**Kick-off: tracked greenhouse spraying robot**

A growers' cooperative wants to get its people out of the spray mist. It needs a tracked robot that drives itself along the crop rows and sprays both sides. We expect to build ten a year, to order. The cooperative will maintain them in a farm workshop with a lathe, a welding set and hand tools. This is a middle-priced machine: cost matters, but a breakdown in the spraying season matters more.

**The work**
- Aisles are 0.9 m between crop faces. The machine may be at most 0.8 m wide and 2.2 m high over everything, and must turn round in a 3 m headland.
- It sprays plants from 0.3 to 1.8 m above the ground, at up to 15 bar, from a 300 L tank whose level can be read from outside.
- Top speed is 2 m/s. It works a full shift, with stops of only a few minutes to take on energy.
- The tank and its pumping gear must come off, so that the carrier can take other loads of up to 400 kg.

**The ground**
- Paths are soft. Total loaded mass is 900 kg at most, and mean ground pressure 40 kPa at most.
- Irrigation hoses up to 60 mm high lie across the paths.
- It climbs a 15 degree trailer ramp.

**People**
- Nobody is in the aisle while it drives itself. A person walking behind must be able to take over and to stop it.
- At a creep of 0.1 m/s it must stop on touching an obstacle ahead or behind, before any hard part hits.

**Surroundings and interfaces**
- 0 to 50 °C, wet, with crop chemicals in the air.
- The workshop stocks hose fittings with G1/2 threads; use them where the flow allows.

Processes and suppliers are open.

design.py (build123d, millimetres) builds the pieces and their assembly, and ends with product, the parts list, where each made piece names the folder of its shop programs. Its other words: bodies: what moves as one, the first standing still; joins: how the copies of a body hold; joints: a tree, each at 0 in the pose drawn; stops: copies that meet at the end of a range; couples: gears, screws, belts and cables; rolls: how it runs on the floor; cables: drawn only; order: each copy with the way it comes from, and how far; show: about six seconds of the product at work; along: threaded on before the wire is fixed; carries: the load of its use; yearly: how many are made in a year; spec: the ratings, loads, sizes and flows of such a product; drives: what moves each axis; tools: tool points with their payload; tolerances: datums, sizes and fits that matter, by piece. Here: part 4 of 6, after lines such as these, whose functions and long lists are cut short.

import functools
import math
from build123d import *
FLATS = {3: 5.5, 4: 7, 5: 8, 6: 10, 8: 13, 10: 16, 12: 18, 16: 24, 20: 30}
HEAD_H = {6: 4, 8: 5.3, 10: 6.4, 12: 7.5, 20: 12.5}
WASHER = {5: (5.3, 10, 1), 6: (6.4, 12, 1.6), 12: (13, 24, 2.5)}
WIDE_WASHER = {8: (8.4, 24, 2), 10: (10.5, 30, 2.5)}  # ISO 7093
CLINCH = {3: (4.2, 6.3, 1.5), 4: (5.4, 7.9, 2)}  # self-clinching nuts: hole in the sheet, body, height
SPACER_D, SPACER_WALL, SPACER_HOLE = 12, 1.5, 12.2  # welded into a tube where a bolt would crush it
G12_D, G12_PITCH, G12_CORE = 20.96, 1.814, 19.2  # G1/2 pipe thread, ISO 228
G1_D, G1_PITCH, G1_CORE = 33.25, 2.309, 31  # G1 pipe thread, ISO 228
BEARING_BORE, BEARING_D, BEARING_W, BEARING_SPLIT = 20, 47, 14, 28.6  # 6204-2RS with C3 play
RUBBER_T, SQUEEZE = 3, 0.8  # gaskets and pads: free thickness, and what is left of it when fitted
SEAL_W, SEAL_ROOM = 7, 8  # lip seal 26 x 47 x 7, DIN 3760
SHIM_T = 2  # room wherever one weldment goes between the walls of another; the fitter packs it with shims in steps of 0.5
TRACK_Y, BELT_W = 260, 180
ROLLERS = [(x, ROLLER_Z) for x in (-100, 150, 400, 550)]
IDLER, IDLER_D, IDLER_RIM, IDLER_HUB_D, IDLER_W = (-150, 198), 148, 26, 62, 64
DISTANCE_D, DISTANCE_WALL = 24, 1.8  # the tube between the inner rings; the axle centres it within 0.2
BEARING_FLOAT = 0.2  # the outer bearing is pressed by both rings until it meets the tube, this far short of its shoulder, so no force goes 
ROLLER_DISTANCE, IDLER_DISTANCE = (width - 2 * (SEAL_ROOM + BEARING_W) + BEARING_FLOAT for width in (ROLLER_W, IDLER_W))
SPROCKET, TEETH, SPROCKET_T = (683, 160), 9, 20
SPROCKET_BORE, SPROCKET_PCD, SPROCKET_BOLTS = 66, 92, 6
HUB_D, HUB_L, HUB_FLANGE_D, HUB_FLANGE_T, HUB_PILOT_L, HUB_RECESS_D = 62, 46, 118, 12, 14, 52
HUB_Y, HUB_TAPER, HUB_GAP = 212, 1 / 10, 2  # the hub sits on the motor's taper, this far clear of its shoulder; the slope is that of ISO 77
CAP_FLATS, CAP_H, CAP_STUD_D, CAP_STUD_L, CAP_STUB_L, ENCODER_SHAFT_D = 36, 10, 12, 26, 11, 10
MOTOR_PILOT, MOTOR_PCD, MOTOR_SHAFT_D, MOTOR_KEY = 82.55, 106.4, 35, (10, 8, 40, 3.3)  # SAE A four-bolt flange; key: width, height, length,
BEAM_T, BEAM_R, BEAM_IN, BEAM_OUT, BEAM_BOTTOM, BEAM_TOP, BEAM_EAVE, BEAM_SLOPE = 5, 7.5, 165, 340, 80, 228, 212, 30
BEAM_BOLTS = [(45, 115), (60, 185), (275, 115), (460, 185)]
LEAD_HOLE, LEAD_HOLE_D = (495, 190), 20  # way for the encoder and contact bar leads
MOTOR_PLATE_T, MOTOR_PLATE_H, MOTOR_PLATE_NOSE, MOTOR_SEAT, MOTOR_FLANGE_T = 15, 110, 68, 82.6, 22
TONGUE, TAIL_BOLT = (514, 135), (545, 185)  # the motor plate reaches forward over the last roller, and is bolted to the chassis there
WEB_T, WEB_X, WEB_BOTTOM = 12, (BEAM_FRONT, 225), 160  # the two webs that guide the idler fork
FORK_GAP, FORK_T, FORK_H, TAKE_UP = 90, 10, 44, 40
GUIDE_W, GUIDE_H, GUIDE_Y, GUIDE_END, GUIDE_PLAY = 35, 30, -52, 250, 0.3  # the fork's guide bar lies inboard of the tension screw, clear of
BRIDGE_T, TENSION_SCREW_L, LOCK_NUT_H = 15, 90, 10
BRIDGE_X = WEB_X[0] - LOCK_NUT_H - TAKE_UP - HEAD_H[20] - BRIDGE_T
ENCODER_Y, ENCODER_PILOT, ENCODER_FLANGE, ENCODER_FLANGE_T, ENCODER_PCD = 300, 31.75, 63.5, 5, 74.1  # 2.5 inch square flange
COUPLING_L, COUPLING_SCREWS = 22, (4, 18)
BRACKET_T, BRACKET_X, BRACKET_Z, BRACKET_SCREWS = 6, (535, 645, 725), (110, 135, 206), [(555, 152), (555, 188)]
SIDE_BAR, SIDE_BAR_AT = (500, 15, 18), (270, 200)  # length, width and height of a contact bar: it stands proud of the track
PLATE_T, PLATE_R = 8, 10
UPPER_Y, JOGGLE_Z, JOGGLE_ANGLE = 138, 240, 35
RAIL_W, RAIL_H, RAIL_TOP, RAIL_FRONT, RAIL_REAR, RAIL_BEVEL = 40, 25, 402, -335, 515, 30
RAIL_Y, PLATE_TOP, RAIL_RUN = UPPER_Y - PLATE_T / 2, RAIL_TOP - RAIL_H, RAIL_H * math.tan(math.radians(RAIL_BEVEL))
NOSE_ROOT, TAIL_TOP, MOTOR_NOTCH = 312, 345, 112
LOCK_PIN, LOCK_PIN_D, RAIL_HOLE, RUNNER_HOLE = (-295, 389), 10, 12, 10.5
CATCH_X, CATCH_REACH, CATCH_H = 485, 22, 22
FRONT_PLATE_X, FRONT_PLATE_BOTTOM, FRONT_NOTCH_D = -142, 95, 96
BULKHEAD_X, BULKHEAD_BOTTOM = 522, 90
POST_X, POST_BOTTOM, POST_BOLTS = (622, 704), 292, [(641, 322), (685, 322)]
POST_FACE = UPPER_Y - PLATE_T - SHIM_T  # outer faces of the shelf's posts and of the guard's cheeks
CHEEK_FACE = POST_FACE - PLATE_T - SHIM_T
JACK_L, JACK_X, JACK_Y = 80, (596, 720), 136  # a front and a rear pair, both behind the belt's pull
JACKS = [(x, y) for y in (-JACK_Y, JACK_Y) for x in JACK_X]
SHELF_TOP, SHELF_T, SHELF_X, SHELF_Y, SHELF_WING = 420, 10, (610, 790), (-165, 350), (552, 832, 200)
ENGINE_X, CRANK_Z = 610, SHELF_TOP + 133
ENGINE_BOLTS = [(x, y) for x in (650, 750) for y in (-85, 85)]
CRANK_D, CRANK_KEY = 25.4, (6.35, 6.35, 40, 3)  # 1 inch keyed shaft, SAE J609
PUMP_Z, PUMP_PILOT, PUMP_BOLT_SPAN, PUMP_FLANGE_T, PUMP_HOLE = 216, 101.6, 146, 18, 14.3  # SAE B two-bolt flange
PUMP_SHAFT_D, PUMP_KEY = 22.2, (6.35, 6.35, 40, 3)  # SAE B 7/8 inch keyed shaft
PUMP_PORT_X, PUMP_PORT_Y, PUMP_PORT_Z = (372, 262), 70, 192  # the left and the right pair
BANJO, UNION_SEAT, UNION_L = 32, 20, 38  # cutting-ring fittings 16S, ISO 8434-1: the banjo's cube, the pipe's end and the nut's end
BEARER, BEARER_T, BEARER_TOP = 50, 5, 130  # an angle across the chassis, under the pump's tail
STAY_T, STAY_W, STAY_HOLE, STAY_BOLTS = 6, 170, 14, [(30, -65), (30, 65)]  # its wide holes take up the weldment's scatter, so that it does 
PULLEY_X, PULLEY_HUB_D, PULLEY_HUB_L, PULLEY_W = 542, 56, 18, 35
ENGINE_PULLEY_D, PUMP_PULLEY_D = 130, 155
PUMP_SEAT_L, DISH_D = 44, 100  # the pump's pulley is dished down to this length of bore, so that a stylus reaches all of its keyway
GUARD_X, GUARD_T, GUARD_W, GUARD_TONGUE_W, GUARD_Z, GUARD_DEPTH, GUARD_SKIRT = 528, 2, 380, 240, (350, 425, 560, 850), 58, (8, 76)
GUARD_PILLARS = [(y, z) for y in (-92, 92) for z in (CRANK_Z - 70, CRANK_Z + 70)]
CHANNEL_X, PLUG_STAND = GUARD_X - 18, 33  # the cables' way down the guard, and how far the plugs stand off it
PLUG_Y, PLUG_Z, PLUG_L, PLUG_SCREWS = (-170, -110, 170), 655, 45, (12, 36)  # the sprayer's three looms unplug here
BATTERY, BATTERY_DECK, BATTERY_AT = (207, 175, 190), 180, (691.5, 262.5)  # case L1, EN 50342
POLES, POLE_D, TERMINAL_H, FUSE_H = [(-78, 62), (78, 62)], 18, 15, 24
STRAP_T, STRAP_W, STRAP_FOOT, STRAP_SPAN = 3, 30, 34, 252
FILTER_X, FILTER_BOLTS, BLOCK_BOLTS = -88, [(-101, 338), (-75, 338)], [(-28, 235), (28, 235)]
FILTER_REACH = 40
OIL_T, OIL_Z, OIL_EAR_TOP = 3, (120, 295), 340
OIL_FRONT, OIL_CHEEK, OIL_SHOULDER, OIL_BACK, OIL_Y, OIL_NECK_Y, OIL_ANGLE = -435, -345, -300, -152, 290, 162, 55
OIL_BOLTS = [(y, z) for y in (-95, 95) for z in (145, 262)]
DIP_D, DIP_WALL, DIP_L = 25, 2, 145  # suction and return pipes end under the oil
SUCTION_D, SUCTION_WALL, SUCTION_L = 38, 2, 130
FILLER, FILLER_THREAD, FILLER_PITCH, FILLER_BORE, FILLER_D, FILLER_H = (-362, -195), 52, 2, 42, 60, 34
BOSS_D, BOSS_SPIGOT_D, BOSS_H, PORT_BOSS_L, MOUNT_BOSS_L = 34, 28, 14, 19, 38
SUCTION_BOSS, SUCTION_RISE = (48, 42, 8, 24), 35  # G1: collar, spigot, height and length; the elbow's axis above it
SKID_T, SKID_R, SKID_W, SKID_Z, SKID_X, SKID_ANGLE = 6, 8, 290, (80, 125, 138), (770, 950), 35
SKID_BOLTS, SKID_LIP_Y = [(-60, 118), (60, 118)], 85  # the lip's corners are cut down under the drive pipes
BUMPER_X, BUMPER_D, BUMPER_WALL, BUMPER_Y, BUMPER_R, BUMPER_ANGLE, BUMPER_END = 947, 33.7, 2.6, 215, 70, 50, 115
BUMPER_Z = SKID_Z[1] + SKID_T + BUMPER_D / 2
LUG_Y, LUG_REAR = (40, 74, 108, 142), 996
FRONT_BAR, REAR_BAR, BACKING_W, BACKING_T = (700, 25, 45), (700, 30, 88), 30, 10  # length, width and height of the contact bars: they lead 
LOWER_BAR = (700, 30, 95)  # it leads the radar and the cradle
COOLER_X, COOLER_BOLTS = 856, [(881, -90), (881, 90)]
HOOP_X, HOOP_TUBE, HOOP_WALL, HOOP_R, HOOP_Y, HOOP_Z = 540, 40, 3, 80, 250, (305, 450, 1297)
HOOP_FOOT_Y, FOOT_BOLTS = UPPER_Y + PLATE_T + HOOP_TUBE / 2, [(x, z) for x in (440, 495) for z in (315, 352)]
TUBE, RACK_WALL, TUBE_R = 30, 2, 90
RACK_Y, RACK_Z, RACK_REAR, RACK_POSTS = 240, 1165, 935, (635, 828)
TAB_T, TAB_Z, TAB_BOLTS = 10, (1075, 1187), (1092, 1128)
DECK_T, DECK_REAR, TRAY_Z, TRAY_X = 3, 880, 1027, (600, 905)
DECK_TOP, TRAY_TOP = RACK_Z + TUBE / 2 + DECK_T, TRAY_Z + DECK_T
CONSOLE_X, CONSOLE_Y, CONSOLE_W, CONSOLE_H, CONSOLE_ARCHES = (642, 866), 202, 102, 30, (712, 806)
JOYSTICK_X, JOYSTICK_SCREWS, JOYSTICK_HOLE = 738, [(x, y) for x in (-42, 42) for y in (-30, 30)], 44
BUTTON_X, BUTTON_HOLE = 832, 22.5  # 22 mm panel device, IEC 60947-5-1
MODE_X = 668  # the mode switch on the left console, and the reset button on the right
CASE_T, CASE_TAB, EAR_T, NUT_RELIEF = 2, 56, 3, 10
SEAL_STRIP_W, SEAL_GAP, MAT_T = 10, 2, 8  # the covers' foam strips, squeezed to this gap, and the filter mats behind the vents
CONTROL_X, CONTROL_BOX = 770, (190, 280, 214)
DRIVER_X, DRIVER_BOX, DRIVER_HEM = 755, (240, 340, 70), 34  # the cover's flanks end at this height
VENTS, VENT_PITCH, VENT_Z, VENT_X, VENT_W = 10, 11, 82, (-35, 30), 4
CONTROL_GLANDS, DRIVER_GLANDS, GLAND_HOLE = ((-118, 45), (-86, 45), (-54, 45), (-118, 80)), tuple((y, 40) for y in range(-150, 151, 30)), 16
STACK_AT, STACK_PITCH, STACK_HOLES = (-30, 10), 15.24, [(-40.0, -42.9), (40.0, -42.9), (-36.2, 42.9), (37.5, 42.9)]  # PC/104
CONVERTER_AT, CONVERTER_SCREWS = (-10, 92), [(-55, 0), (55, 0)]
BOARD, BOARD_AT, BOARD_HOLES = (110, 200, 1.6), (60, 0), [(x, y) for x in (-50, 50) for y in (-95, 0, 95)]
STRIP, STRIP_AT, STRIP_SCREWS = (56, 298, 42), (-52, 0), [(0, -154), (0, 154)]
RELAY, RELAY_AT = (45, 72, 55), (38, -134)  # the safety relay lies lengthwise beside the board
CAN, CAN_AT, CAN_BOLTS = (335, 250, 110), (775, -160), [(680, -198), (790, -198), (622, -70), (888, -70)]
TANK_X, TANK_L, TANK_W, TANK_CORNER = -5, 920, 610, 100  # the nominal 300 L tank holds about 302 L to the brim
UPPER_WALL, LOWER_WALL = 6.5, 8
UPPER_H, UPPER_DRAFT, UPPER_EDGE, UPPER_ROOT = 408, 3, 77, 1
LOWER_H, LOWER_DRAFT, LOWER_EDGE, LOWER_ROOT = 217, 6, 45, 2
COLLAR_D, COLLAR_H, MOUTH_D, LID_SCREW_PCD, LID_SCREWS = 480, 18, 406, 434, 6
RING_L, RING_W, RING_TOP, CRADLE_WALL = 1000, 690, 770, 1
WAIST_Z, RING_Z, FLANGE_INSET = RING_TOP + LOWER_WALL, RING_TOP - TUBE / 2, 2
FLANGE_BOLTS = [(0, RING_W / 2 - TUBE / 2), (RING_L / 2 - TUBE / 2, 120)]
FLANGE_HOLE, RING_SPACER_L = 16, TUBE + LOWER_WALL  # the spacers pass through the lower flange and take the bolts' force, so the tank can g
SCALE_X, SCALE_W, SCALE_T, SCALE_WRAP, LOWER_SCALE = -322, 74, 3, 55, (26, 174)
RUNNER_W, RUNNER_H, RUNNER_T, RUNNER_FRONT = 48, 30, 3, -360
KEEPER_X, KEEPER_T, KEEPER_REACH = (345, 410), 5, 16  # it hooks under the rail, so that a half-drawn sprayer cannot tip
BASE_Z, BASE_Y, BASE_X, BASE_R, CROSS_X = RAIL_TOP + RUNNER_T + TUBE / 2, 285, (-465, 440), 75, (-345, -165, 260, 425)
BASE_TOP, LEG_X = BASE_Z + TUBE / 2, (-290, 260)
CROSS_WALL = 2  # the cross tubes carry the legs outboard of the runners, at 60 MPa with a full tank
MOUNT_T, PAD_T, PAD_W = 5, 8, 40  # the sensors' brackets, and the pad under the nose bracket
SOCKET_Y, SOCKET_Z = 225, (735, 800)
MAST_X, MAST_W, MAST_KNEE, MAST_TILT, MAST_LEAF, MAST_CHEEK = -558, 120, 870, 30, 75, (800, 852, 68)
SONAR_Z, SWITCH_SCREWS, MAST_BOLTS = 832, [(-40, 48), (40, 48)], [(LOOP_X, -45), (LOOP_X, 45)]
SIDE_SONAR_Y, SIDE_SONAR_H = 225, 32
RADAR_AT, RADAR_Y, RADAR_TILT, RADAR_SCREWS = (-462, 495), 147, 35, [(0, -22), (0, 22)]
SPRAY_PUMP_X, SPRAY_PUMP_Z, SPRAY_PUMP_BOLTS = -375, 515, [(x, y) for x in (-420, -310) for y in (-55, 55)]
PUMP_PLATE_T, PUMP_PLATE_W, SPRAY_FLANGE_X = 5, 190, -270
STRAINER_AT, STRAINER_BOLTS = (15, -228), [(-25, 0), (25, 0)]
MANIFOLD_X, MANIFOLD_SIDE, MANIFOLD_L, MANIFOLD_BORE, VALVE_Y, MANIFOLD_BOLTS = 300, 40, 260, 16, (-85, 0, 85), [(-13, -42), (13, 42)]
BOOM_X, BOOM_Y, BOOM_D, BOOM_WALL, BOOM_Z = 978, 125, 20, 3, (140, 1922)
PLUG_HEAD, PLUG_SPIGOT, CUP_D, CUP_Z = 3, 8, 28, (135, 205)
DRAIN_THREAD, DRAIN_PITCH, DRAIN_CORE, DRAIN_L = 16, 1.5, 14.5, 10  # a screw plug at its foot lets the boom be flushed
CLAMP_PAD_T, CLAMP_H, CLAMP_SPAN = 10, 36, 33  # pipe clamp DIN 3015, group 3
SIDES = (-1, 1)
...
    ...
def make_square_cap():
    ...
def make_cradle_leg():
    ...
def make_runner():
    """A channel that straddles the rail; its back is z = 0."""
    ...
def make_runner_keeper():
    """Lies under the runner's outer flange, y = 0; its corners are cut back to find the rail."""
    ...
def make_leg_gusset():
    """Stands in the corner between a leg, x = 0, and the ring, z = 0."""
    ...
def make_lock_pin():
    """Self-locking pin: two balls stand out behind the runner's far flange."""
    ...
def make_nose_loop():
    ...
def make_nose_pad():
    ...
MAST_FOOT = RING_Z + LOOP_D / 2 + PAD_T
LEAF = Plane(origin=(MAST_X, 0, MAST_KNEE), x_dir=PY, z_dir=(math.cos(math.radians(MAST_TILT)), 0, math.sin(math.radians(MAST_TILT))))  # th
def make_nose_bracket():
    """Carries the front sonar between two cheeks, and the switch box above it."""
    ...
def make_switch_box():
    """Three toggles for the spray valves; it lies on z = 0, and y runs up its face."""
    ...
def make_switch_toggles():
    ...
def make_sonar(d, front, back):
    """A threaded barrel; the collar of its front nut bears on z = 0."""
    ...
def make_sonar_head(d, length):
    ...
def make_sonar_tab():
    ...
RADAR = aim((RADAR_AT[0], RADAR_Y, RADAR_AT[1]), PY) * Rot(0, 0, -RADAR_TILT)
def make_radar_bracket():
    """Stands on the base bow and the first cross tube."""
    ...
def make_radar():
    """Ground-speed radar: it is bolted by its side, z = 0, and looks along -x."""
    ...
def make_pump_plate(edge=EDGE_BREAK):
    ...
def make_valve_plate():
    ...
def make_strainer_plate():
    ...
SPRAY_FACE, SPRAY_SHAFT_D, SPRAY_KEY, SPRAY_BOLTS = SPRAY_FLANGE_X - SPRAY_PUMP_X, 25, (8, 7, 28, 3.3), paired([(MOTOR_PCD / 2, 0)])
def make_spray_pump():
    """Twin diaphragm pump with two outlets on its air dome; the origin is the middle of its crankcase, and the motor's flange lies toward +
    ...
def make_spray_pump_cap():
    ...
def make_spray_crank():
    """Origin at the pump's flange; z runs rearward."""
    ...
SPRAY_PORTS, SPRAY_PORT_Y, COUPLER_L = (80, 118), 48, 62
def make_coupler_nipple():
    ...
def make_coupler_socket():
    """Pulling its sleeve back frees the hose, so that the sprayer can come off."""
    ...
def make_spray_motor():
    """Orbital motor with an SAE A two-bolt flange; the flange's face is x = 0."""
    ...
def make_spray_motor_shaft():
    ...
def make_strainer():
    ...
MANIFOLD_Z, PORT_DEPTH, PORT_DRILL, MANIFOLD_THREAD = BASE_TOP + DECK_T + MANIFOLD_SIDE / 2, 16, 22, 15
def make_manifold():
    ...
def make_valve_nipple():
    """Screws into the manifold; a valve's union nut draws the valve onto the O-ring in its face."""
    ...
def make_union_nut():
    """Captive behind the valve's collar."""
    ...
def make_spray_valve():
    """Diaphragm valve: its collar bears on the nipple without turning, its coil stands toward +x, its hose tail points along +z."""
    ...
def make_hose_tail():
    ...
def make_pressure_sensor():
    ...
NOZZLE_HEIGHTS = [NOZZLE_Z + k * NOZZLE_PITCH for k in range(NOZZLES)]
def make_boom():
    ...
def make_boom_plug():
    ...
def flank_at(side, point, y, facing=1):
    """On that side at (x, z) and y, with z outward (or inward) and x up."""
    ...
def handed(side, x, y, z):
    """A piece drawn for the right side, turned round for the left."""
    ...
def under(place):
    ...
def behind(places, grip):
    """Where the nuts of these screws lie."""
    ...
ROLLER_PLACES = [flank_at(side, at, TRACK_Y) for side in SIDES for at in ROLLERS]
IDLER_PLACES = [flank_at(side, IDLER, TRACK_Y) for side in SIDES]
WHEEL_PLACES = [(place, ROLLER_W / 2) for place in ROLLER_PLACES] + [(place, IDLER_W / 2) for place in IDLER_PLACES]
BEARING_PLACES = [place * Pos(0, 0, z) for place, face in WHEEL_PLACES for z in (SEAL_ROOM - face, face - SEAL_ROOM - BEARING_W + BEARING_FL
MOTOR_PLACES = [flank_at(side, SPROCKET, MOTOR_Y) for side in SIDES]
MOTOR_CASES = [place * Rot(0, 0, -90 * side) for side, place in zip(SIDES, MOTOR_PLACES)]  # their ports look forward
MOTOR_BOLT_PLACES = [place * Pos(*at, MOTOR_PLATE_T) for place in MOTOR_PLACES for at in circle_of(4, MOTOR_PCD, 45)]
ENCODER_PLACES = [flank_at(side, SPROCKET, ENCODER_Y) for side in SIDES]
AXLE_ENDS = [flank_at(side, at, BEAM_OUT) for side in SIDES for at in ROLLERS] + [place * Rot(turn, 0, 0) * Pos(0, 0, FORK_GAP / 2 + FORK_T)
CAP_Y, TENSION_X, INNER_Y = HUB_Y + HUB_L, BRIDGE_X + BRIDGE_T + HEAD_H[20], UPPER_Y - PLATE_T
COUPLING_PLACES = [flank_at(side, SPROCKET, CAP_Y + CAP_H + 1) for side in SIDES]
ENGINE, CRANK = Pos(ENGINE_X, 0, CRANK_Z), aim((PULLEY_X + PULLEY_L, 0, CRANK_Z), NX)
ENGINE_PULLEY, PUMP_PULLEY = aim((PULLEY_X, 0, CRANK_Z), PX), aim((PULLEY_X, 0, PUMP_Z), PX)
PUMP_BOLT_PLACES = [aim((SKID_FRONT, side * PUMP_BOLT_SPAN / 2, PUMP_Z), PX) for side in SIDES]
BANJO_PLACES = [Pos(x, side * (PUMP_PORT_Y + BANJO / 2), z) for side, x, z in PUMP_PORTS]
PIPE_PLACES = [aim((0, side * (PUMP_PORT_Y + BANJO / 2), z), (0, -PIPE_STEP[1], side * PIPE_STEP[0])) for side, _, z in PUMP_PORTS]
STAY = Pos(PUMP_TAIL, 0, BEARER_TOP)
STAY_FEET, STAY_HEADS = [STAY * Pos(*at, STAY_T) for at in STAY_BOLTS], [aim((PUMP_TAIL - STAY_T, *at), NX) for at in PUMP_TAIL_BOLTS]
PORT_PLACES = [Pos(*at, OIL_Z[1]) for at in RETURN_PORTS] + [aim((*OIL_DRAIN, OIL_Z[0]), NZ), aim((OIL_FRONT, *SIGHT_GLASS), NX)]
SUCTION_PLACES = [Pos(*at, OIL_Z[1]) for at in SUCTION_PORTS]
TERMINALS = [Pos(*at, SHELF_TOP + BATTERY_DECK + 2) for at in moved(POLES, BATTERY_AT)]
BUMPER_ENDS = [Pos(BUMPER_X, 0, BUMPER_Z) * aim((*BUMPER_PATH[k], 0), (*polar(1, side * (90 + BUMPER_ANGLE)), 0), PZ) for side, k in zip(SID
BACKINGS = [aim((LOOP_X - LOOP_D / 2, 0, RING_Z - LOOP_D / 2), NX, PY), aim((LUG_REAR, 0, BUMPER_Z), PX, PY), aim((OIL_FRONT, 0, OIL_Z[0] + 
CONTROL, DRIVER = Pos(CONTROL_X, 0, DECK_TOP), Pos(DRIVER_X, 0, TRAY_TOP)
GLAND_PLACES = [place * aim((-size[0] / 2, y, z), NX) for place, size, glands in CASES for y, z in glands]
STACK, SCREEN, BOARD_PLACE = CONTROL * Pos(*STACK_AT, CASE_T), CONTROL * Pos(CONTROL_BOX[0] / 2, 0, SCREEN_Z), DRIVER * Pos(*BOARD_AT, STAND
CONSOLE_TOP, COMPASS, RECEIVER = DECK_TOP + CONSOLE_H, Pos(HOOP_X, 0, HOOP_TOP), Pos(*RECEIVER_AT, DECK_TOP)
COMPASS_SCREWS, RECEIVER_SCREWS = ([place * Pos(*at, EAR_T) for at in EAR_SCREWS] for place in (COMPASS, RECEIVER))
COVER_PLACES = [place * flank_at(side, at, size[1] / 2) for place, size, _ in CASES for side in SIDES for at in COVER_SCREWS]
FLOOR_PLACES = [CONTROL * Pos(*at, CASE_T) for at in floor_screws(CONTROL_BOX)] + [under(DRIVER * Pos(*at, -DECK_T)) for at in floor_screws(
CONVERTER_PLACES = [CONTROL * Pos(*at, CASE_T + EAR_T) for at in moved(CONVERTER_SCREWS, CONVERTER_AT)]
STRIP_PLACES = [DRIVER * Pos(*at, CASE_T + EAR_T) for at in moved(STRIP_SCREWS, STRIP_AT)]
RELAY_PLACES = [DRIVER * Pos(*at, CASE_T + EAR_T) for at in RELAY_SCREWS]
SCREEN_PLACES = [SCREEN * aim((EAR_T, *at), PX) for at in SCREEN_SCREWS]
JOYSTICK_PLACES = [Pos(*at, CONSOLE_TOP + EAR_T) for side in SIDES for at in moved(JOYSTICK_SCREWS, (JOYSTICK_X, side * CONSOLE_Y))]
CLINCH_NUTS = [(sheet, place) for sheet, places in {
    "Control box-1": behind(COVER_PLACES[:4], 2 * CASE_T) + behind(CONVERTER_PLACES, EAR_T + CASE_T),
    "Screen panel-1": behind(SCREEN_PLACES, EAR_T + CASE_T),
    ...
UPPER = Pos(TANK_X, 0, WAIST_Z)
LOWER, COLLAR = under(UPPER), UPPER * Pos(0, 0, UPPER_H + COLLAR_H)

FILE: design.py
SPACER_TOPS = [Pos(TANK_X + x, y, RING_TOP - TUBE + RING_SPACER_L) for x, y in FLANGE_HOLES]
MOUTH, LID_GRIP = COLLAR * Pos(0, 0, SQUEEZE * RUBBER_T), LID_RING_T + SQUEEZE * RUBBER_T + UPPER_WALL
LID_SCREW_PLACES = [MOUTH * Pos(*at, LID_RING_T) for at in circle_of(LID_SCREWS, LID_SCREW_PCD)]
TANK_PORTS = [UPPER * RETURN_PLACE, LOWER * AGITATOR_PLACE * Rot(0, 0, 180), LOWER * OUTLET_PLACE]
ELBOWS = [place * Pos(0, 0, SQUEEZE * RUBBER_T) for place in TANK_PORTS]
FRONT_SONAR = aim((MAST_X - MOUNT_T, 0, SONAR_Z), NX)
SIDE_SONARS = [flank_at(side, (x, BASE_TOP + SIDE_SONAR_H), SIDE_SONAR_Y) for side in SIDES for x in (CROSS_X[0], CROSS_X[3])]
SPRAY_DRIVE = aim((SPRAY_FLANGE_X, 0, SPRAY_PUMP_Z), PX)
COUPLERS = [aim((SPRAY_FLANGE_X + x, SPRAY_PORT_Y, SPRAY_PUMP_Z), PY) for x in SPRAY_PORTS]
VALVE_PLACES = [aim((MANIFOLD_X + MANIFOLD_SIDE / 2, y, MANIFOLD_Z), PX) for y in VALVE_Y]

LOOM_PLUGS = [Pos(GUARD_X - PLUG_STAND, y, PLUG_Z) for y in PLUG_Y]
NOZZLE_PLACES = [Pos(BOOM_X, side * BOOM_Y, z) * Rot(90 - 90 * side, 0, 0) for side in SIDES for z in NOZZLE_HEIGHTS]
CLAMP_PLACES = [aim((BOOM_X - CLAMP_H / 2, side * BOOM_Y, RACK_Z), PX) for side in SIDES]

if __name__ == "__main__":
    bolt_m12, long_bolt_m12, bolt_m10, bolt_m8, bolt_m6 = (make_bolt(*size) for size in ((12, 30), (12, 45), (10, 30), (8, 20), (6, 16)))
    screw_m4, long_screw_m4, longest_screw_m4 = (make_screw(4, length, 7.6, 2.2, 2.5) for length in (8, 10, 16))
    nut_m12, nut_m8 = make_nut(12, FLATS[12], 10.8, 3.6), make_nut(8, FLATS[8], 6.8, 2.4)
    assembly = Compound(children=[
        Pos() * make_side_plate(-1),  # Left side plate-1
        Pos() * make_side_plate(1),  # Right side plate-1
        Pos(FRONT_PLATE_X, 0, 0) * make_front_plate(),  # Front plate-1
        Pos(BULKHEAD_X, 0, 0) * make_pump_bulkhead(),  # Pump bulkhead-1
        STAY * make_pump_bearer(),  # Pump bearer-1
        *[Pos(0, side * RAIL_Y, PLATE_TOP) * make_rail() for side in SIDES],  # Rail
        *[Pos(CATCH_X, side * RAIL_Y, RAIL_TOP) * make_catch() for side in SIDES],  # Catch

        Pos() * make_track_beam(-1),  # Left track beam-1
        Pos() * make_track_beam(1),  # Right track beam-1
        *[handed(side, x + WEB_T / 2, TRACK_Y, IDLER[1]) * make_beam_web() for side in SIDES for x in WEB_X],  # Beam web
        *[aim((SPROCKET[0], side * (MOTOR_Y + MOTOR_PLATE_T / 2) + MOTOR_PLATE_T / 2, SPROCKET[1]), NY) * make_motor_plate() for side in SIDES],  # Motor plate
        *[flank_at(side, at, BEAM_IN - PLATE_T, -1) * bolt_m12 for side in SIDES for at in BEAM_BOLTS],  # Beam bolt
        *[flank_at(side, at, MOTOR_Y) * nut_m12 for side in SIDES for at in BEAM_BOLTS],  # Beam nut
        *[flank_at(side, TAIL_BOLT, BEAM_IN - PLATE_T, -1) * bolt_m12 for side in SIDES],  # Motor plate bolt
        *[flank_at(side, LEAD_HOLE, BEAM_IN - PLATE_T) * make_grommet() for side in SIDES],  # Grommet
        *[place * make_track_motor() for place in MOTOR_CASES],  # Track motor
        *[place * make_track_motor_shaft() for place in MOTOR_PLACES],  # Track motor shaft
        *[place * make_bolt(12, 55) for place in MOTOR_BOLT_PLACES],  # Motor bolt
        *[place * nut_m12 for place in behind(MOTOR_BOLT_PLACES, MOTOR_PLATE_T + MOTOR_FLANGE_T)],  # Motor nut
        *[place * key_seat(TAPER_MEAN_D, MOTOR_KEY, TAPER_START + HUB_L / 2) * make_key(MOTOR_KEY) for place in MOTOR_PLACES],  # Sprocket key
        *[flank_at(side, SPROCKET, HUB_Y) * make_sprocket_hub() for side in SIDES],  # Sprocket hub
        *[flank_at(side, SPROCKET, CAP_Y) * make_shaft_cap() for side in SIDES],  # Shaft cap
        *[flank_at(side, SPROCKET, TRACK_Y) * make_sprocket() for side in SIDES],  # Sprocket
        *[flank_at(side, SPROCKET, TRACK_Y) * Pos(*at, SPROCKET_T / 2) * bolt_m10 for side in SIDES for at in circle_of(SPROCKET_BOLTS, SPROCKET_PCD, 30)],  # Sprocket bolt
        *[place * make_roller() for place in ROLLER_PLACES],  # Track roller
        *[place * make_axle(ROLLER_AXLE) for place in ROLLER_PLACES],  # Roller axle
        *[place * make_idler() for place in IDLER_PLACES],  # Idler
        *[place * make_axle(IDLER_AXLE) for place in IDLER_PLACES],  # Idler axle
        *[place * make_ring(BEARING_BORE, BEARING_SPLIT, BEARING_W) for place in BEARING_PLACES],  # Bearing inner ring
        *[place * make_ring(BEARING_SPLIT + 0.2, BEARING_D, BEARING_W) for place in BEARING_PLACES],  # Bearing outer ring
        *[place * Pos(0, 0, BEARING_W) * make_axle_sleeve() for place in BEARING_PLACES[1::2]],  # Axle sleeve
        *[place * Pos(0, 0, (BEARING_FLOAT - ROLLER_DISTANCE) / 2) * make_pipe(DISTANCE_D, DISTANCE_WALL, ROLLER_DISTANCE) for place in ROLLER_PLACES],  # Roller distance tube
        *[place * Pos(0, 0, (BEARING_FLOAT - IDLER_DISTANCE) / 2) * make_pipe(DISTANCE_D, DISTANCE_WALL, IDLER_DISTANCE) for place in IDLER_PLACES],  # Idler distance tube
        *[end * Pos(0, 0, face - SEAL_W) * make_wheel_seal() for place, face in WHEEL_PLACES for end in (under(place), place)],  # Wheel seal
        *[place * Pos(0, 0, axle[2]) * make_ring(*WASHER[12][:2], SHIM_T) for places, axle in ((ROLLER_PLACES, ROLLER_AXLE), (IDLER_PLACES, IDLER_AXLE)) for place in places],  # Axle shim
        *[place * make_ring(*WASHER[12]) for place in AXLE_ENDS],  # Axle washer
        *[place * Pos(0, 0, WASHER[12][2]) * bolt_m12 for place in AXLE_ENDS],  # Axle bolt
        *[flank_at(side, at, BEAM_IN - PLATE_T, -1) * bolt_m12 for side in SIDES for at in ROLLERS],  # Inner axle bolt
        *[Pos(IDLER[0], side * TRACK_Y + arm * (FORK_GAP + FORK_T) / 2, IDLER[1]) * make_fork_arm() for side in SIDES for arm in SIDES],  # Fork arm
        *[handed(side, BRIDGE_X + BRIDGE_T / 2, TRACK_Y, IDLER[1]) * make_fork_bridge() for side in SIDES],  # Fork bridge
        *[Pos(BRIDGE_X + BRIDGE_T, side * (TRACK_Y + GUIDE_Y), IDLER[1]) * make_fork_guide() for side in SIDES],  # Fork guide
        *[aim((TENSION_X, side * TRACK_Y, IDLER[1]), NX) * make_bolt(20, TENSION_SCREW_L) for side in SIDES],  # Tension screw
        *[aim((WEB_X[0], side * TRACK_Y, IDLER[1]), NX) * make_nut(20, FLATS[20], LOCK_NUT_H) for side in SIDES],  # Tension lock nut
        *[Pos(0, side * TRACK_Y, 0) * make_track() for side in SIDES],  # Rubber track
        Pos() * make_encoder_bracket(-1),  # Left encoder bracket-1
        Pos() * make_encoder_bracket(1),  # Right encoder bracket-1
        *[flank_at(side, at, BEAM_OUT) * make_ring(*WASHER[6]) for side in SIDES for at in BRACKET_SCREWS],  # Encoder bracket washer
        *[flank_at(side, at, BEAM_OUT + WASHER[6][2]) * bolt_m6 for side in SIDES for at in BRACKET_SCREWS],  # Encoder bracket bolt
        *[place * make_encoder() for place in ENCODER_PLACES],  # Encoder
        *[place * Pos(0, 0, 9.9) * make_stud(ENCODER_SHAFT_D - 0.02, 29) for place in ENCODER_PLACES],  # Encoder shaft
        *[place * Pos(*at, ENCODER_FLANGE_T) * long_screw_m4 for place in ENCODER_PLACES for at in circle_of(4, ENCODER_PCD, 45)],  # Encoder screw
        *[place * make_encoder_coupling() for place in COUPLING_PLACES],  # Encoder coupling
        *[place * aim((ENCODER_SHAFT_D / 2 - 0.01 + 6, 0, z), PX) * make_set_screw(4, 6) for place in COUPLING_PLACES for z in COUPLING_SCREWS],  # Coupling set screw
        *[aim((SIDE_BAR_AT[0], side * BEAM_OUT, SIDE_BAR_AT[1]), (0, side, 0)) * make_contact_bar(*SIDE_BAR) for side in SIDES],  # Side contact bar

        Pos(BULKHEAD_X, 0, PUMP_Z) * make_pump_stack(),  # Hydraulic pump-1
        PUMP_PULLEY * make_pump_shaft(),  # Hydraulic pump shaft-1
        *[place * long_bolt_m12 for place in PUMP_BOLT_PLACES],  # Pump bolt
        *[place * make_ring(*WASHER[12]) for place in behind(PUMP_BOLT_PLACES, PLATE_T + PUMP_FLANGE_T)],  # Pump washer
        *[place * nut_m12 for place in behind(PUMP_BOLT_PLACES, PLATE_T + PUMP_FLANGE_T + WASHER[12][2])],  # Pump nut
        STAY * make_pump_stay(),  # Pump stay-1
        *[place * make_ring(*WIDE_WASHER[10]) for place in STAY_FEET + STAY_HEADS],  # Stay washer
        *[place * Pos(0, 0, WIDE_WASHER[10][2]) * bolt_m10 for place in STAY_FEET + STAY_HEADS],  # Stay bolt
        *[place * make_nut(10, FLATS[10], 8.4, 2.8) for place in behind(STAY_FEET, STAY_T + BEARER_T)],  # Stay nut
        *[place * make_drive_pipe(PUMP_PORT_X[0]) for place in PIPE_PLACES[:2]],  # Left drive pipe
        *[place * make_drive_pipe(PUMP_PORT_X[1]) for place in PIPE_PLACES[2:]],  # Right drive pipe
        *[place * make_banjo() for place in BANJO_PLACES],  # Banjo
        *[aim((x, side * (PUMP_PORT_Y + BANJO), z), (0, side, 0)) * make_banjo_bolt() for side, x, z in PUMP_PORTS],  # Banjo bolt
        *[aim((SPROCKET[0] - MOTOR_PAD, side * (MOTOR_Y + y), SPROCKET[1] + z), NX, PY) * make_pipe_union() for side in SIDES for z, y in MOTOR_PORTS],  # Pipe union
        PUMP_PULLEY * make_pulley(PUMP_PULLEY_D, PUMP_SHAFT_D, PUMP_KEY, PUMP_SEAT_L),  # Pump pulley-1
        ENGINE_PULLEY * make_pulley(ENGINE_PULLEY_D, CRANK_D, CRANK_KEY, PULLEY_L),  # Engine pulley-1
        *[place * key_seat(d, CRANK_KEY, seat / 2) * make_key(CRANK_KEY) for place, d, seat in ((PUMP_PULLEY, PUMP_SHAFT_D, PUMP_SEAT_L), (ENGINE_PULLEY, CRANK_D, PULLEY_L))],  # Pulley key
        *[place * aim((d / 2 + CRANK_KEY[3] - 0.2 + 12, 0, PULLEY_HUB_L / 2), PX) * make_set_screw(8, 12) for place, d in ((PUMP_PULLEY, PUMP_SHAFT_D), (ENGINE_PULLEY, CRANK_D))],  # Pulley set screw
        Pos(PULLEY_X, 0, 0) * make_pump_belt(),  # Pump belt-1
        *[Pos(0, side * (POST_FACE - PLATE_T / 2), 0) * make_shelf_post() for side in SIDES],  # Shelf post
        *[Pos(0, side * (face + SHIM_T / 2), 0) * make_post_shim() for side in SIDES for face in (POST_FACE, CHEEK_FACE)],  # Post shim
        Pos(0, 0, SHELF_TOP) * make_engine_shelf(),  # Engine shelf-1
        *[aim((*at, TAIL_TOP + HEAD_H[10]), NZ) * make_bolt(10, JACK_L) for at in JACKS],  # Jack screw
        *[aim((*at, SHELF_TOP - SHELF_T), NZ) * make_nut(10, FLATS[10], 5) for at in JACKS],  # Jack lock nut
        *[flank_at(side, at, UPPER_Y) * long_bolt_m12 for side in SIDES for at in POST_BOLTS],  # Post bolt
        *[flank_at(side, at, CHEEK_FACE - SKID_T, -1) * nut_m12 for side in SIDES for at in POST_BOLTS],  # Post nut
        ENGINE * make_engine(),  # Engine-1
        CRANK * make_crankshaft(),  # Engine crankshaft-1
        ENGINE * make_fan_cover(),  # Engine fan cover-1
        ENGINE * aim((274, 0, 0), PX) * make_fan_screen(),  # Engine fan screen-1
        ENGINE * make_air_cleaner(),  # Engine air cleaner-1
        ENGINE * make_muffler(),  # Engine muffler-1
        ENGINE * aim((52, -132, -30), NY) * make_engine_filter(),  # Engine oil filter-1
        *[aim((*at, SHELF_TOP - SHELF_T), NZ) * bolt_m10 for at in ENGINE_BOLTS],  # Engine bolt
        *[aim((ENGINE_X, *at), NX) * make_guard_pillar() for at in GUARD_PILLARS],  # Guard pillar
        Pos(GUARD_X, 0, 0) * make_belt_guard(),  # Belt guard-1
        Pos(GUARD_X, 0, 0) * make_belt_hood(),  # Belt hood-1
        *[aim((GUARD_X, *at), NX) * bolt_m8 for at in GUARD_PILLARS],  # Belt guard bolt
        *[place * make_loom_socket() for place in LOOM_PLUGS],  # Loom socket
        *[place * make_loom_plug() for place in LOOM_PLUGS],  # Loom plug
        *[aim((GUARD_X + GUARD_T, y, PLUG_Z + z), PX) * long_screw_m4 for y in PLUG_Y for z in PLUG_SCREWS],  # Loom socket screw
        Pos(*BATTERY_AT, SHELF_TOP) * make_battery(),  # Battery-1
        under(Pos(*BATTERY_AT, SHELF_TOP + BATTERY_DECK + SQUEEZE * RUBBER_T)) * make_battery_pad(),  # Battery pad-1
        Pos(*BATTERY_AT, SHELF_TOP) * Rot(90, 0, 0) * make_battery_strap(),  # Battery strap-1
        *[Pos(*at, SHELF_TOP + STRAP_T) * make_bolt(8, 16) for at in STRAP_BOLTS],  # Battery strap bolt
        TERMINALS[0] * make_battery_terminal(FUSE_H),  # Plus terminal-1
        TERMINALS[1] * make_battery_terminal(TERMINAL_H),  # Minus terminal-1
        *[handed(side, FILTER_X, INNER_Y - FILTER_REACH, 0) * make_oil_filter() for side in SIDES],  # Oil filter
        *[flank_at(side, at, UPPER_Y) * bolt_m8 for side in SIDES for at in FILTER_BOLTS],  # Oil filter bolt
        Pos(FRONT_PLATE_X + PLATE_T, 0, 0) * make_valve_block(),  # Implement valve block-1
        *[aim((FRONT_PLATE_X, *at), NX) * bolt_m8 for at in BLOCK_BOLTS],  # Valve block bolt

        Pos() * make_oil_tank_front(),  # Oil tank front-1
        Pos() * make_oil_tank_back(),  # Oil tank back-1
        Pos(0, 0, OIL_Z[1] - OIL_T) * make_oil_tank_top(),  # Oil tank top-1
        Pos(0, 0, OIL_Z[0]) * make_oil_tank_floor(),  # Oil tank floor-1
        Pos() * make_oil_baffle(),  # Oil tank baffle-1
        *[place * make_port_boss(PORT_BOSS, G12_D) for place in PORT_PLACES],  # Port boss
        *[place * make_port_boss(SUCTION_BOSS, G1_D) for place in SUCTION_PLACES],  # Suction boss
        *[place * Pos(0, 0, SUCTION_BOSS[2] - SUCTION_BOSS[3] - SUCTION_L) * make_pipe(SUCTION_D, SUCTION_WALL, SUCTION_L) for place in SUCTION_PLACES],  # Suction tube
        *[place * Pos(0, 0, BOSS_H - PORT_BOSS_L - DIP_L) * make_pipe(DIP_D, DIP_WALL, DIP_L) for place in PORT_PLACES[:2]],  # Dip tube
        *[aim((OIL_BACK, *at), PX) * make_mount_boss() for at in OIL_BOLTS],  # Mount boss
        Pos(*FILLER, OIL_Z[1]) * make_filler_neck(),  # Filler neck-1
        Pos(*FILLER, OIL_Z[1] + FILLER_H) * make_filler_cap(),  # Filler cap-1
        *[place * Pos(0, 0, BOSS_H) * make_oil_elbow() for place in PORT_PLACES[:2]],  # Oil elbow
        *[place * Pos(0, 0, SUCTION_BOSS[2]) * make_suction_elbow() for place in SUCTION_PLACES],  # Suction elbow
        PORT_PLACES[2] * Pos(0, 0, BOSS_H) * make_plug(),  # Drain plug-1
        PORT_PLACES[3] * Pos(0, 0, BOSS_H) * make_sight_glass(),  # Oil sight glass-1
        *[aim((FRONT_PLATE_X + PLATE_T, *at), PX) * bolt_m12 for at in OIL_BOLTS],  # Oil tank bolt
        BACKINGS[0] * Pos(0, 0, BACKING_T) * make_contact_bar(*FRONT_BAR),  # Front contact bar-1
        BACKINGS[2] * Pos(0, 0, BACKING_T) * make_contact_bar(*LOWER_BAR),  # Lower contact bar-1

        Pos() * make_skid_plate(),  # Skid plate-1
        *[Pos(0, side * (CHEEK_FACE - SKID_T / 2), 0) * make_guard_cheek() for side in SIDES],  # Guard cheek
        Pos(BUMPER_X, 0, BUMPER_Z) * make_bumper_tube(),  # Bumper tube-1
        *[place * make_round_cap() for place in BUMPER_ENDS],  # Bumper cap
        *[Pos(BUMPER_X, side * y, BUMPER_Z) * make_hitch_lug() for side in SIDES for y in LUG_Y],  # Hitch lug
        *[Pos(BOOM_X, side * BOOM_Y, CUP_Z[0]) * make_boom_cup() for side in SIDES],  # Boom cup
        *[aim((BULKHEAD_X, *at), NX) * bolt_m12 for at in SKID_BOLTS],  # Skid bolt
        *[aim((SKID_FRONT + SKID_T, *at), PX) * nut_m12 for at in SKID_BOLTS],  # Skid nut
        Pos(COOLER_X, 0, SKID_Z[1] + SKID_T) * make_oil_cooler(),  # Oil cooler-1
        *[aim((*at, SKID_Z[1]), NZ) * bolt_m8 for at in COOLER_BOLTS],  # Cooler bolt
        *[place * make_bar_backing() for place in BACKINGS],  # Bar backing
        BACKINGS[1] * Pos(0, 0, BACKING_T) * make_contact_bar(*REAR_BAR),  # Rear contact bar-1

        across(HOOP_X).location * make_hoop(),  # Hoop-1
        *[aim((HOOP_X - HOOP_TUBE / 2, *at), PX) * make_pipe(SPACER_D, SPACER_WALL, HOOP_TUBE) for at in HOOP_BOLTS],  # Hoop spacer
        *[Pos(0, side * (UPPER_Y + PLATE_T / 2), 0) * make_hoop_foot() for side in SIDES],  # Hoop foot
        *[flank_at(side, at, UPPER_Y + PLATE_T) * make_bolt(12, 35) for side in SIDES for at in FOOT_BOLTS],  # Hoop bolt
        *[flank_at(side, at, INNER_Y, -1) * nut_m12 for side in SIDES for at in FOOT_BOLTS],  # Hoop nut
        COMPASS * make_compass(),  # Compass-1
        *[place * make_screw(4, 50, 7, 4, 3) for place in COMPASS_SCREWS],  # Compass screw
        *[place * make_nut(4, FLATS[4], 3.2, 1.8) for place in behind(COMPASS_SCREWS, EAR_T + HOOP_TUBE)],  # Compass nut
        Pos(0, 0, RACK_Z) * make_rack_bow(),  # Rack bow-1
        aim((RACK_POSTS[0], -RACK_BAR_L / 2, RACK_Z), PY) * make_tube(RACK_BAR_L, RACK_WALL),  # Rack bar-1
        *[Pos(x, side * RACK_Y, TRAY_TOP) * make_tube(RACK_POST_L, RACK_WALL) for side in SIDES for x in RACK_POSTS],  # Rack post
        *[Pos(RACK_FRONT - TAB_T, side * HOOP_Y, 0) * make_rack_tab() for side in SIDES],  # Rack tab
        Pos(0, 0, DECK_TOP) * make_deck(),  # Deck-1
        Pos(0, 0, TRAY_Z) * make_tray(),  # Tray-1
        *[Pos(0, side * CONSOLE_Y, DECK_TOP) * make_console() for side in SIDES],  # Console
        *[place * Pos(0, 0, -CLAMP_PAD_T) * make_clamp_pad() for place in CLAMP_PLACES],  # Clamp pad
        *[aim((HOOP_X - HOOP_TUBE / 2, *at), NX) * make_screw(8, 65, 14, 4.4, 5) for at in HOOP_BOLTS],  # Rack screw
        *[aim((RACK_FRONT, *at), PX) * nut_m8 for at in HOOP_BOLTS],  # Rack nut
        CONTROL * make_control_box(),  # Control box-1
        CONTROL * Pos(CASE_T - CONTROL_BOX[0] / 2, 0, 0) * make_case_front(CONTROL_BOX, CONTROL_GLANDS),  # Control box front-1
        CONTROL * Pos(CONTROL_BOX[0] / 2, 0, 0) * make_screen_panel(),  # Screen panel-1
        CONTROL * make_control_cover(),  # Control box cover-1
        *[CONTROL * Pos(end * (CONTROL_BOX[0] - SEAL_STRIP_W) / 2, 0, 0) * make_case_seal(CONTROL_BOX) for end in SIDES],  # Control box seal

        *[CONTROL * flank_at(side, (sum(VENT_X) / 2, VENT_Z), CONTROL_BOX[1] / 2 - CASE_T, -1) * make_vent_mat() for side in SIDES],  # Vent mat
        DRIVER * make_driver_box(),  # Driver box-1
        DRIVER * Pos(CASE_T - DRIVER_BOX[0] / 2, 0, 0) * make_case_front(DRIVER_BOX, DRIVER_GLANDS),  # Driver box front-1
        DRIVER * Pos(DRIVER_BOX[0] / 2, 0, 0) * make_driver_back(),  # Driver box back-1
        DRIVER * make_driver_cover(),  # Driver box cover-1
        *[DRIVER * Pos(end * (DRIVER_BOX[0] - SEAL_STRIP_W) / 2, 0, 0) * make_case_seal(DRIVER_BOX) for end in SIDES],  # Driver box seal
        *[place * make_clinch_nut(4) for _, place in CLINCH_NUTS],  # Clinch nut
        *[place * screw_m4 for place in COVER_PLACES],  # Cover screw
        *[place * screw_m4 for place in FLOOR_PLACES],  # Box screw
        *[place * make_gland() for place in GLAND_PLACES],  # Cable gland
        *[under(place * Pos(0, 0, -CASE_T)) * make_nut(16, FLATS[16], 8) for place in GLAND_PLACES],  # Gland nut
        *[under(STACK * Pos(*at, -CASE_T)) * make_clinch_nut(3) for at in STACK_HOLES],  # Stack clinch nut
        *[STACK * Pos(*at, 85 - CASE_T - CLINCH[3][2]) * make_stud(3, 85) for at in STACK_HOLES],  # Stack rod
        STACK * make_stack_board(((0, 0, 34), (-28, 18, 14), (28, 18, 14))),  # Processor board-1
        STACK * Pos(0, 0, STACK_PITCH) * make_stack_board(((8, 0, 28), (-26, 16, 12))),  # Analogue input board-1
        *[STACK * Pos(0, 0, k * STACK_PITCH) * make_stack_board(((-10, 4, 16), (14, 4, 16))) for k in (2, 3)],  # Analogue output board
        STACK * Pos(0, 0, 4 * STACK_PITCH) * make_stack_board(((-18, 10, 20), (-18, -14, 20), (20, 0, 12))),  # Counter board-1
        *[STACK * Pos(*at, 5 * STACK_PITCH) * make_nut(3, FLATS[3], 2.4) for at in STACK_HOLES],  # Stack nut
        CONTROL * Pos(*CONVERTER_AT, CASE_T) * make_converter(),  # Converter-1
        *[place * screw_m4 for place in CONVERTER_PLACES],  # Converter screw
        SCREEN * make_screen(),  # Touch screen-1
        SCREEN * make_screen_glass(),  # Touch screen glass-1
        *[place * screw_m4 for place in SCREEN_PLACES],  # Screen screw
        *[BOARD_PLACE * Pos(*at, -STANDOFF_H) * make_ring(3, STANDOFF_D, STANDOFF_H) for at in BOARD_HOLES],  # Standoff
        DRIVER * Pos(*STRIP_AT, CASE_T) * make_terminal_strip(),  # Terminal strip-1
        *[place * screw_m4 for place in STRIP_PLACES],  # Terminal strip screw
        DRIVER * Pos(*RELAY_AT, CASE_T) * Rot(0, 0, 90) * make_safety_relay(),  # Safety relay-1
        *[place * screw_m4 for place in RELAY_PLACES],  # Safety relay screw
        BOARD_PLACE * make_driver_board(),  # Driver board-1
        *[BOARD_PLACE * Pos(*at, BOARD[2]) * make_screw(3, 6, 5.6, 2.4, 2) for at in BOARD_HOLES],  # Board screw
        RECEIVER * make_receiver(),  # Radio receiver-1
        *[place * long_screw_m4 for place in RECEIVER_SCREWS],  # Receiver screw
        *[Pos(JOYSTICK_X, side * CONSOLE_Y, CONSOLE_TOP) * make_joystick() for side in SIDES],  # Joystick
        *[place * screw_m4 for place in JOYSTICK_PLACES],  # Joystick screw
        Pos(BUTTON_X, -CONSOLE_Y, CONSOLE_TOP) * make_key_switch(),  # Key switch-1
        Pos(BUTTON_X, CONSOLE_Y, CONSOLE_TOP) * make_stop_button(),  # Emergency stop button-1
        Pos(MODE_X, -CONSOLE_Y, CONSOLE_TOP) * make_mode_switch(),  # Mode switch-1
        Pos(MODE_X, CONSOLE_Y, CONSOLE_TOP) * make_reset_button(),  # Reset button-1
        *[aim((x, side * CONSOLE_Y, CONSOLE_TOP - CASE_T), NZ) * make_nut(22, 27, 6) for x in (BUTTON_X, MODE_X) for side in SIDES],  # Panel nut
        Pos(*CAN_AT, TRAY_Z) * make_fuel_can(),  # Fuel tank-1
        Pos(*CAN_AT, TRAY_Z) * CAN_NECK * make_fuel_cap(),  # Fuel tank cap-1
        *[Pos(*at, TRAY_TOP) * bolt_m6 for at in CAN_BOLTS],  # Fuel tank bolt

        Pos(0, 0, BASE_Z) * make_base_bow(),  # Base bow-1
        *[aim((BASE_X[1], side * BASE_Y, BASE_Z), PX) * make_square_cap() for side in SIDES],  # Base bow cap
        *[aim((x, -CROSS_L / 2, BASE_Z), PY) * make_tube(CROSS_L, CROSS_WALL) for x in CROSS_X],  # Cross tube
        *[under(Pos(0, side * RAIL_Y, RAIL_TOP + RUNNER_T)) * make_runner() for side in SIDES],  # Runner
        *[handed(side, sum(KEEPER_X) / 2, RAIL_Y + RUNNER_W / 2, RAIL_TOP + RUNNER_T - RUNNER_H) * make_runner_keeper() for side in SIDES],  # Runner keeper
        *[handed(side, x, BASE_Y, BASE_TOP) * Rot(-LEG_LEAN, 0, 0) * make_cradle_leg() for side in SIDES for x in LEG_X],  # Cradle leg
        *[Pos(x + way * TUBE / 2, side * (RING_W - TUBE) / 2, RING_TOP - TUBE) * Rot(0, 0, 90 - 90 * way) * make_leg_gusset() for side in SIDES for x, way in zip(LEG_X, (1, -1))],  # Leg gusset
        *[handed(side, TANK_X, 0, RING_Z) * make_ring_half() for side in SIDES],  # Ring half
        *[handed(side, TANK_X, 0, RING_TOP - TUBE) * Pos(*at) * make_pipe(SPACER_D, SPACER_WALL, RING_SPACER_L) for side in SIDES for at in FLANGE_BOLTS],  # Ring spacer
        Pos(0, 0, RING_Z) * make_nose_loop(),  # Nose loop-1
        Pos(0, 0, MAST_FOOT) * make_nose_pad(),  # Nose pad-1
        *[Pos(TANK_X - (RING_L + TUBE) / 2, side * SOCKET_Y, SOCKET_Z[0]) * make_tube(SOCKET_L, CRADLE_WALL) for side in SIDES],  # Horn socket
        Pos() * make_nose_bracket(),  # Nose bracket-1
        *[Pos(*at, MAST_FOOT + MOUNT_T) * make_bolt(6, 12) for at in MAST_BOLTS],  # Nose bracket bolt
        Pos() * make_radar_bracket(),  # Radar bracket-1
        *[handed(side, x, SIDE_SONAR_Y, BASE_TOP) * make_sonar_tab() for side in SIDES for x in (CROSS_X[0], CROSS_X[3])],  # Sonar tab
        Pos(0, 0, BASE_TOP) * make_pump_plate(),  # Spray pump plate-1
        Pos(0, 0, BASE_TOP) * make_valve_plate(),  # Valve plate-1
        Pos(*STRAINER_AT, BASE_TOP) * make_strainer_plate(),  # Strainer plate-1
        *[aim((LOCK_PIN[0], side * (RAIL_Y + RUNNER_W / 2), LOCK_PIN[1]), (0, side, 0)) * make_lock_pin() for side in SIDES],  # Locking pin
        UPPER * make_tank_top(),  # Spray tank top-1
        LOWER * make_tank_bottom(),  # Spray tank bottom-1
        UPPER * on_wall(UPPER_DRAFT, NY, SCALE_X, 0) * Rot(0, 0, 180) * make_level_scale(),  # Level scale-1
        LOWER * on_wall(LOWER_DRAFT, PY, SCALE_X, 0) * Rot(0, 0, 180) * make_lower_scale(),  # Lower level scale-1
        *[place * make_ring(*WIDE_WASHER[8]) for place in SPACER_TOPS],  # Flange washer
        *[place * Pos(0, 0, WIDE_WASHER[8][2]) * make_bolt(8, 55) for place in SPACER_TOPS],  # Flange bolt
        *[LOWER * Pos(x, -y, LOWER_WALL + TUBE) * nut_m8 for x, y in FLANGE_HOLES],  # Flange nut
        COLLAR * make_lid_gasket(),  # Lid ring gasket-1
        MOUTH * make_lid_ring(),  # Lid ring-1
        *[place * make_screw(5, 30, 9.5, 2.75, 3) for place in LID_SCREW_PLACES],  # Lid ring screw
        *[place * make_ring(*WASHER[5]) for place in behind(LID_SCREW_PLACES, LID_GRIP)],  # Lid ring washer
        *[place * make_nut(5, FLATS[5], 4.7, 1.5) for place in behind(LID_SCREW_PLACES, LID_GRIP + WASHER[5][2])],  # Lid ring nut
        MOUTH * make_basket(),  # Basket strainer-1
        MOUTH * make_lid(),  # Tank lid-1
        *[place * make_ring(G12_D, G12_D + 22, RUBBER_T) for place in TANK_PORTS[:2]],  # Tank elbow gasket
        ELBOWS[0] * make_tank_elbow(G12_D, 17, 22, 10),  # Tank elbow-1
        ELBOWS[1] * make_tank_elbow(G12_D, 12, 22, 2),  # Agitator-1
        *[under(place * Pos(0, 0, -wall)) * make_nut(G12_D, 32, 9) for place, wall in zip(TANK_PORTS, (UPPER_WALL, LOWER_WALL))],  # Tank elbow nut
        TANK_PORTS[2] * make_ring(G1_D, G1_D + 22, RUBBER_T),  # Tank outlet gasket-1
        ELBOWS[2] * make_tank_elbow(G1_D, 30, 42, 23),  # Tank outlet-1
        under(TANK_PORTS[2] * Pos(0, 0, -LOWER_WALL)) * make_nut(G1_D, 46, 9),  # Tank outlet nut-1
        Pos(*STRAINER_AT, BASE_TOP + DECK_T) * make_strainer(),  # Suction strainer-1
        *[aim((*at, BASE_TOP), NZ) * bolt_m6 for at in moved(STRAINER_BOLTS, STRAINER_AT)],  # Strainer bolt
        Pos(SPRAY_PUMP_X, 0, SPRAY_PUMP_Z) * make_spray_pump(),  # Spray pump-1
        aim((SPRAY_PUMP_X - 55, 0, SPRAY_PUMP_Z), NX) * make_spray_pump_cap(),  # Spray pump cap-1
        SPRAY_DRIVE * make_spray_crank(),  # Spray pump crank-1
        *[aim((*at, BASE_TOP), NZ) * bolt_m8 for at in SPRAY_PUMP_BOLTS],  # Spray pump bolt
        Pos(SPRAY_FLANGE_X, 0, SPRAY_PUMP_Z) * make_spray_motor(),  # Spray motor-1
        SPRAY_DRIVE * make_spray_motor_shaft(),  # Spray motor shaft-1
        SPRAY_DRIVE * key_seat(SPRAY_SHAFT_D, SPRAY_KEY, -32) * make_key(SPRAY_KEY),  # Spray motor key-1
        *[aim((SPRAY_FLANGE_X + 13, y, SPRAY_PUMP_Z), PX) * bolt_m12 for y, _ in SPRAY_BOLTS],  # Spray motor bolt
        *[place * make_coupler_nipple() for place in COUPLERS],  # Coupler nipple
        *[place * make_coupler_socket() for place in COUPLERS],  # Coupler socket
        Pos(MANIFOLD_X, 0, MANIFOLD_Z) * make_manifold(),  # Manifold-1
        *[aim((MANIFOLD_X + x, y, BASE_TOP), NZ) * bolt_m6 for x, y in MANIFOLD_BOLTS],  # Manifold bolt
        *[place * make_valve_nipple() for place in VALVE_PLACES],  # Valve nipple
        *[place * make_spray_valve() for place in VALVE_PLACES[::2]],  # Boom valve
        *[place * make_union_nut() for place in VALVE_PLACES[::2]],  # Boom valve union nut
        VALVE_PLACES[1] * make_spray_valve(),  # Regulating valve-1
        VALVE_PLACES[1] * make_union_nut(),  # Regulating valve union nut-1
        aim((MANIFOLD_X, MANIFOLD_L / 2, MANIFOLD_Z), PY) * make_hose_tail(),  # Hose tail-1
        aim((MANIFOLD_X, -MANIFOLD_L / 2, MANIFOLD_Z), NY) * make_pressure_sensor(),  # Pressure sensor-1
        LEAF.location * make_switch_box(),  # Switch box-1
        LEAF.location * make_switch_toggles(),  # Switch box toggles-1
        *[under(LEAF.location * Pos(*at, -MOUNT_T)) * longest_screw_m4 for at in SWITCH_SCREWS],  # Switch box screw
        FRONT_SONAR * make_sonar(30, 36, 62),  # Front sonar-1
        FRONT_SONAR * Pos(0, 0, 36) * make_sonar_head(47, 23),  # Front sonar head-1
        under(FRONT_SONAR * Pos(0, 0, -MOUNT_T)) * make_nut(30, 36, 5),  # Front sonar nut-1
        *[place * make_sonar(18, 30, 25) for place in SIDE_SONARS],  # Side sonar
        *[place * Pos(0, 0, 30) * make_sonar_head(17, 6) for place in SIDE_SONARS],  # Side sonar head
        *[under(place * Pos(0, 0, -MOUNT_T)) * make_nut(18, 24, 4) for place in SIDE_SONARS],  # Side sonar nut
        RADAR * make_radar(),  # Radar-1
        *[under(RADAR * Pos(*at, -MOUNT_T)) * bolt_m6 for at in RADAR_SCREWS],  # Radar bolt

        *[Pos(BOOM_X, side * BOOM_Y, 0) * make_boom() for side in SIDES],  # Boom
        *[Pos(BOOM_X, side * BOOM_Y, BOOM_Z[1]) * make_boom_plug() for side in SIDES],  # Boom plug
        *[aim((BOOM_X, side * BOOM_Y, BOOM_Z[0] + 1), NZ) * make_set_screw(DRAIN_THREAD, DRAIN_L) for side in SIDES],  # Boom drain plug
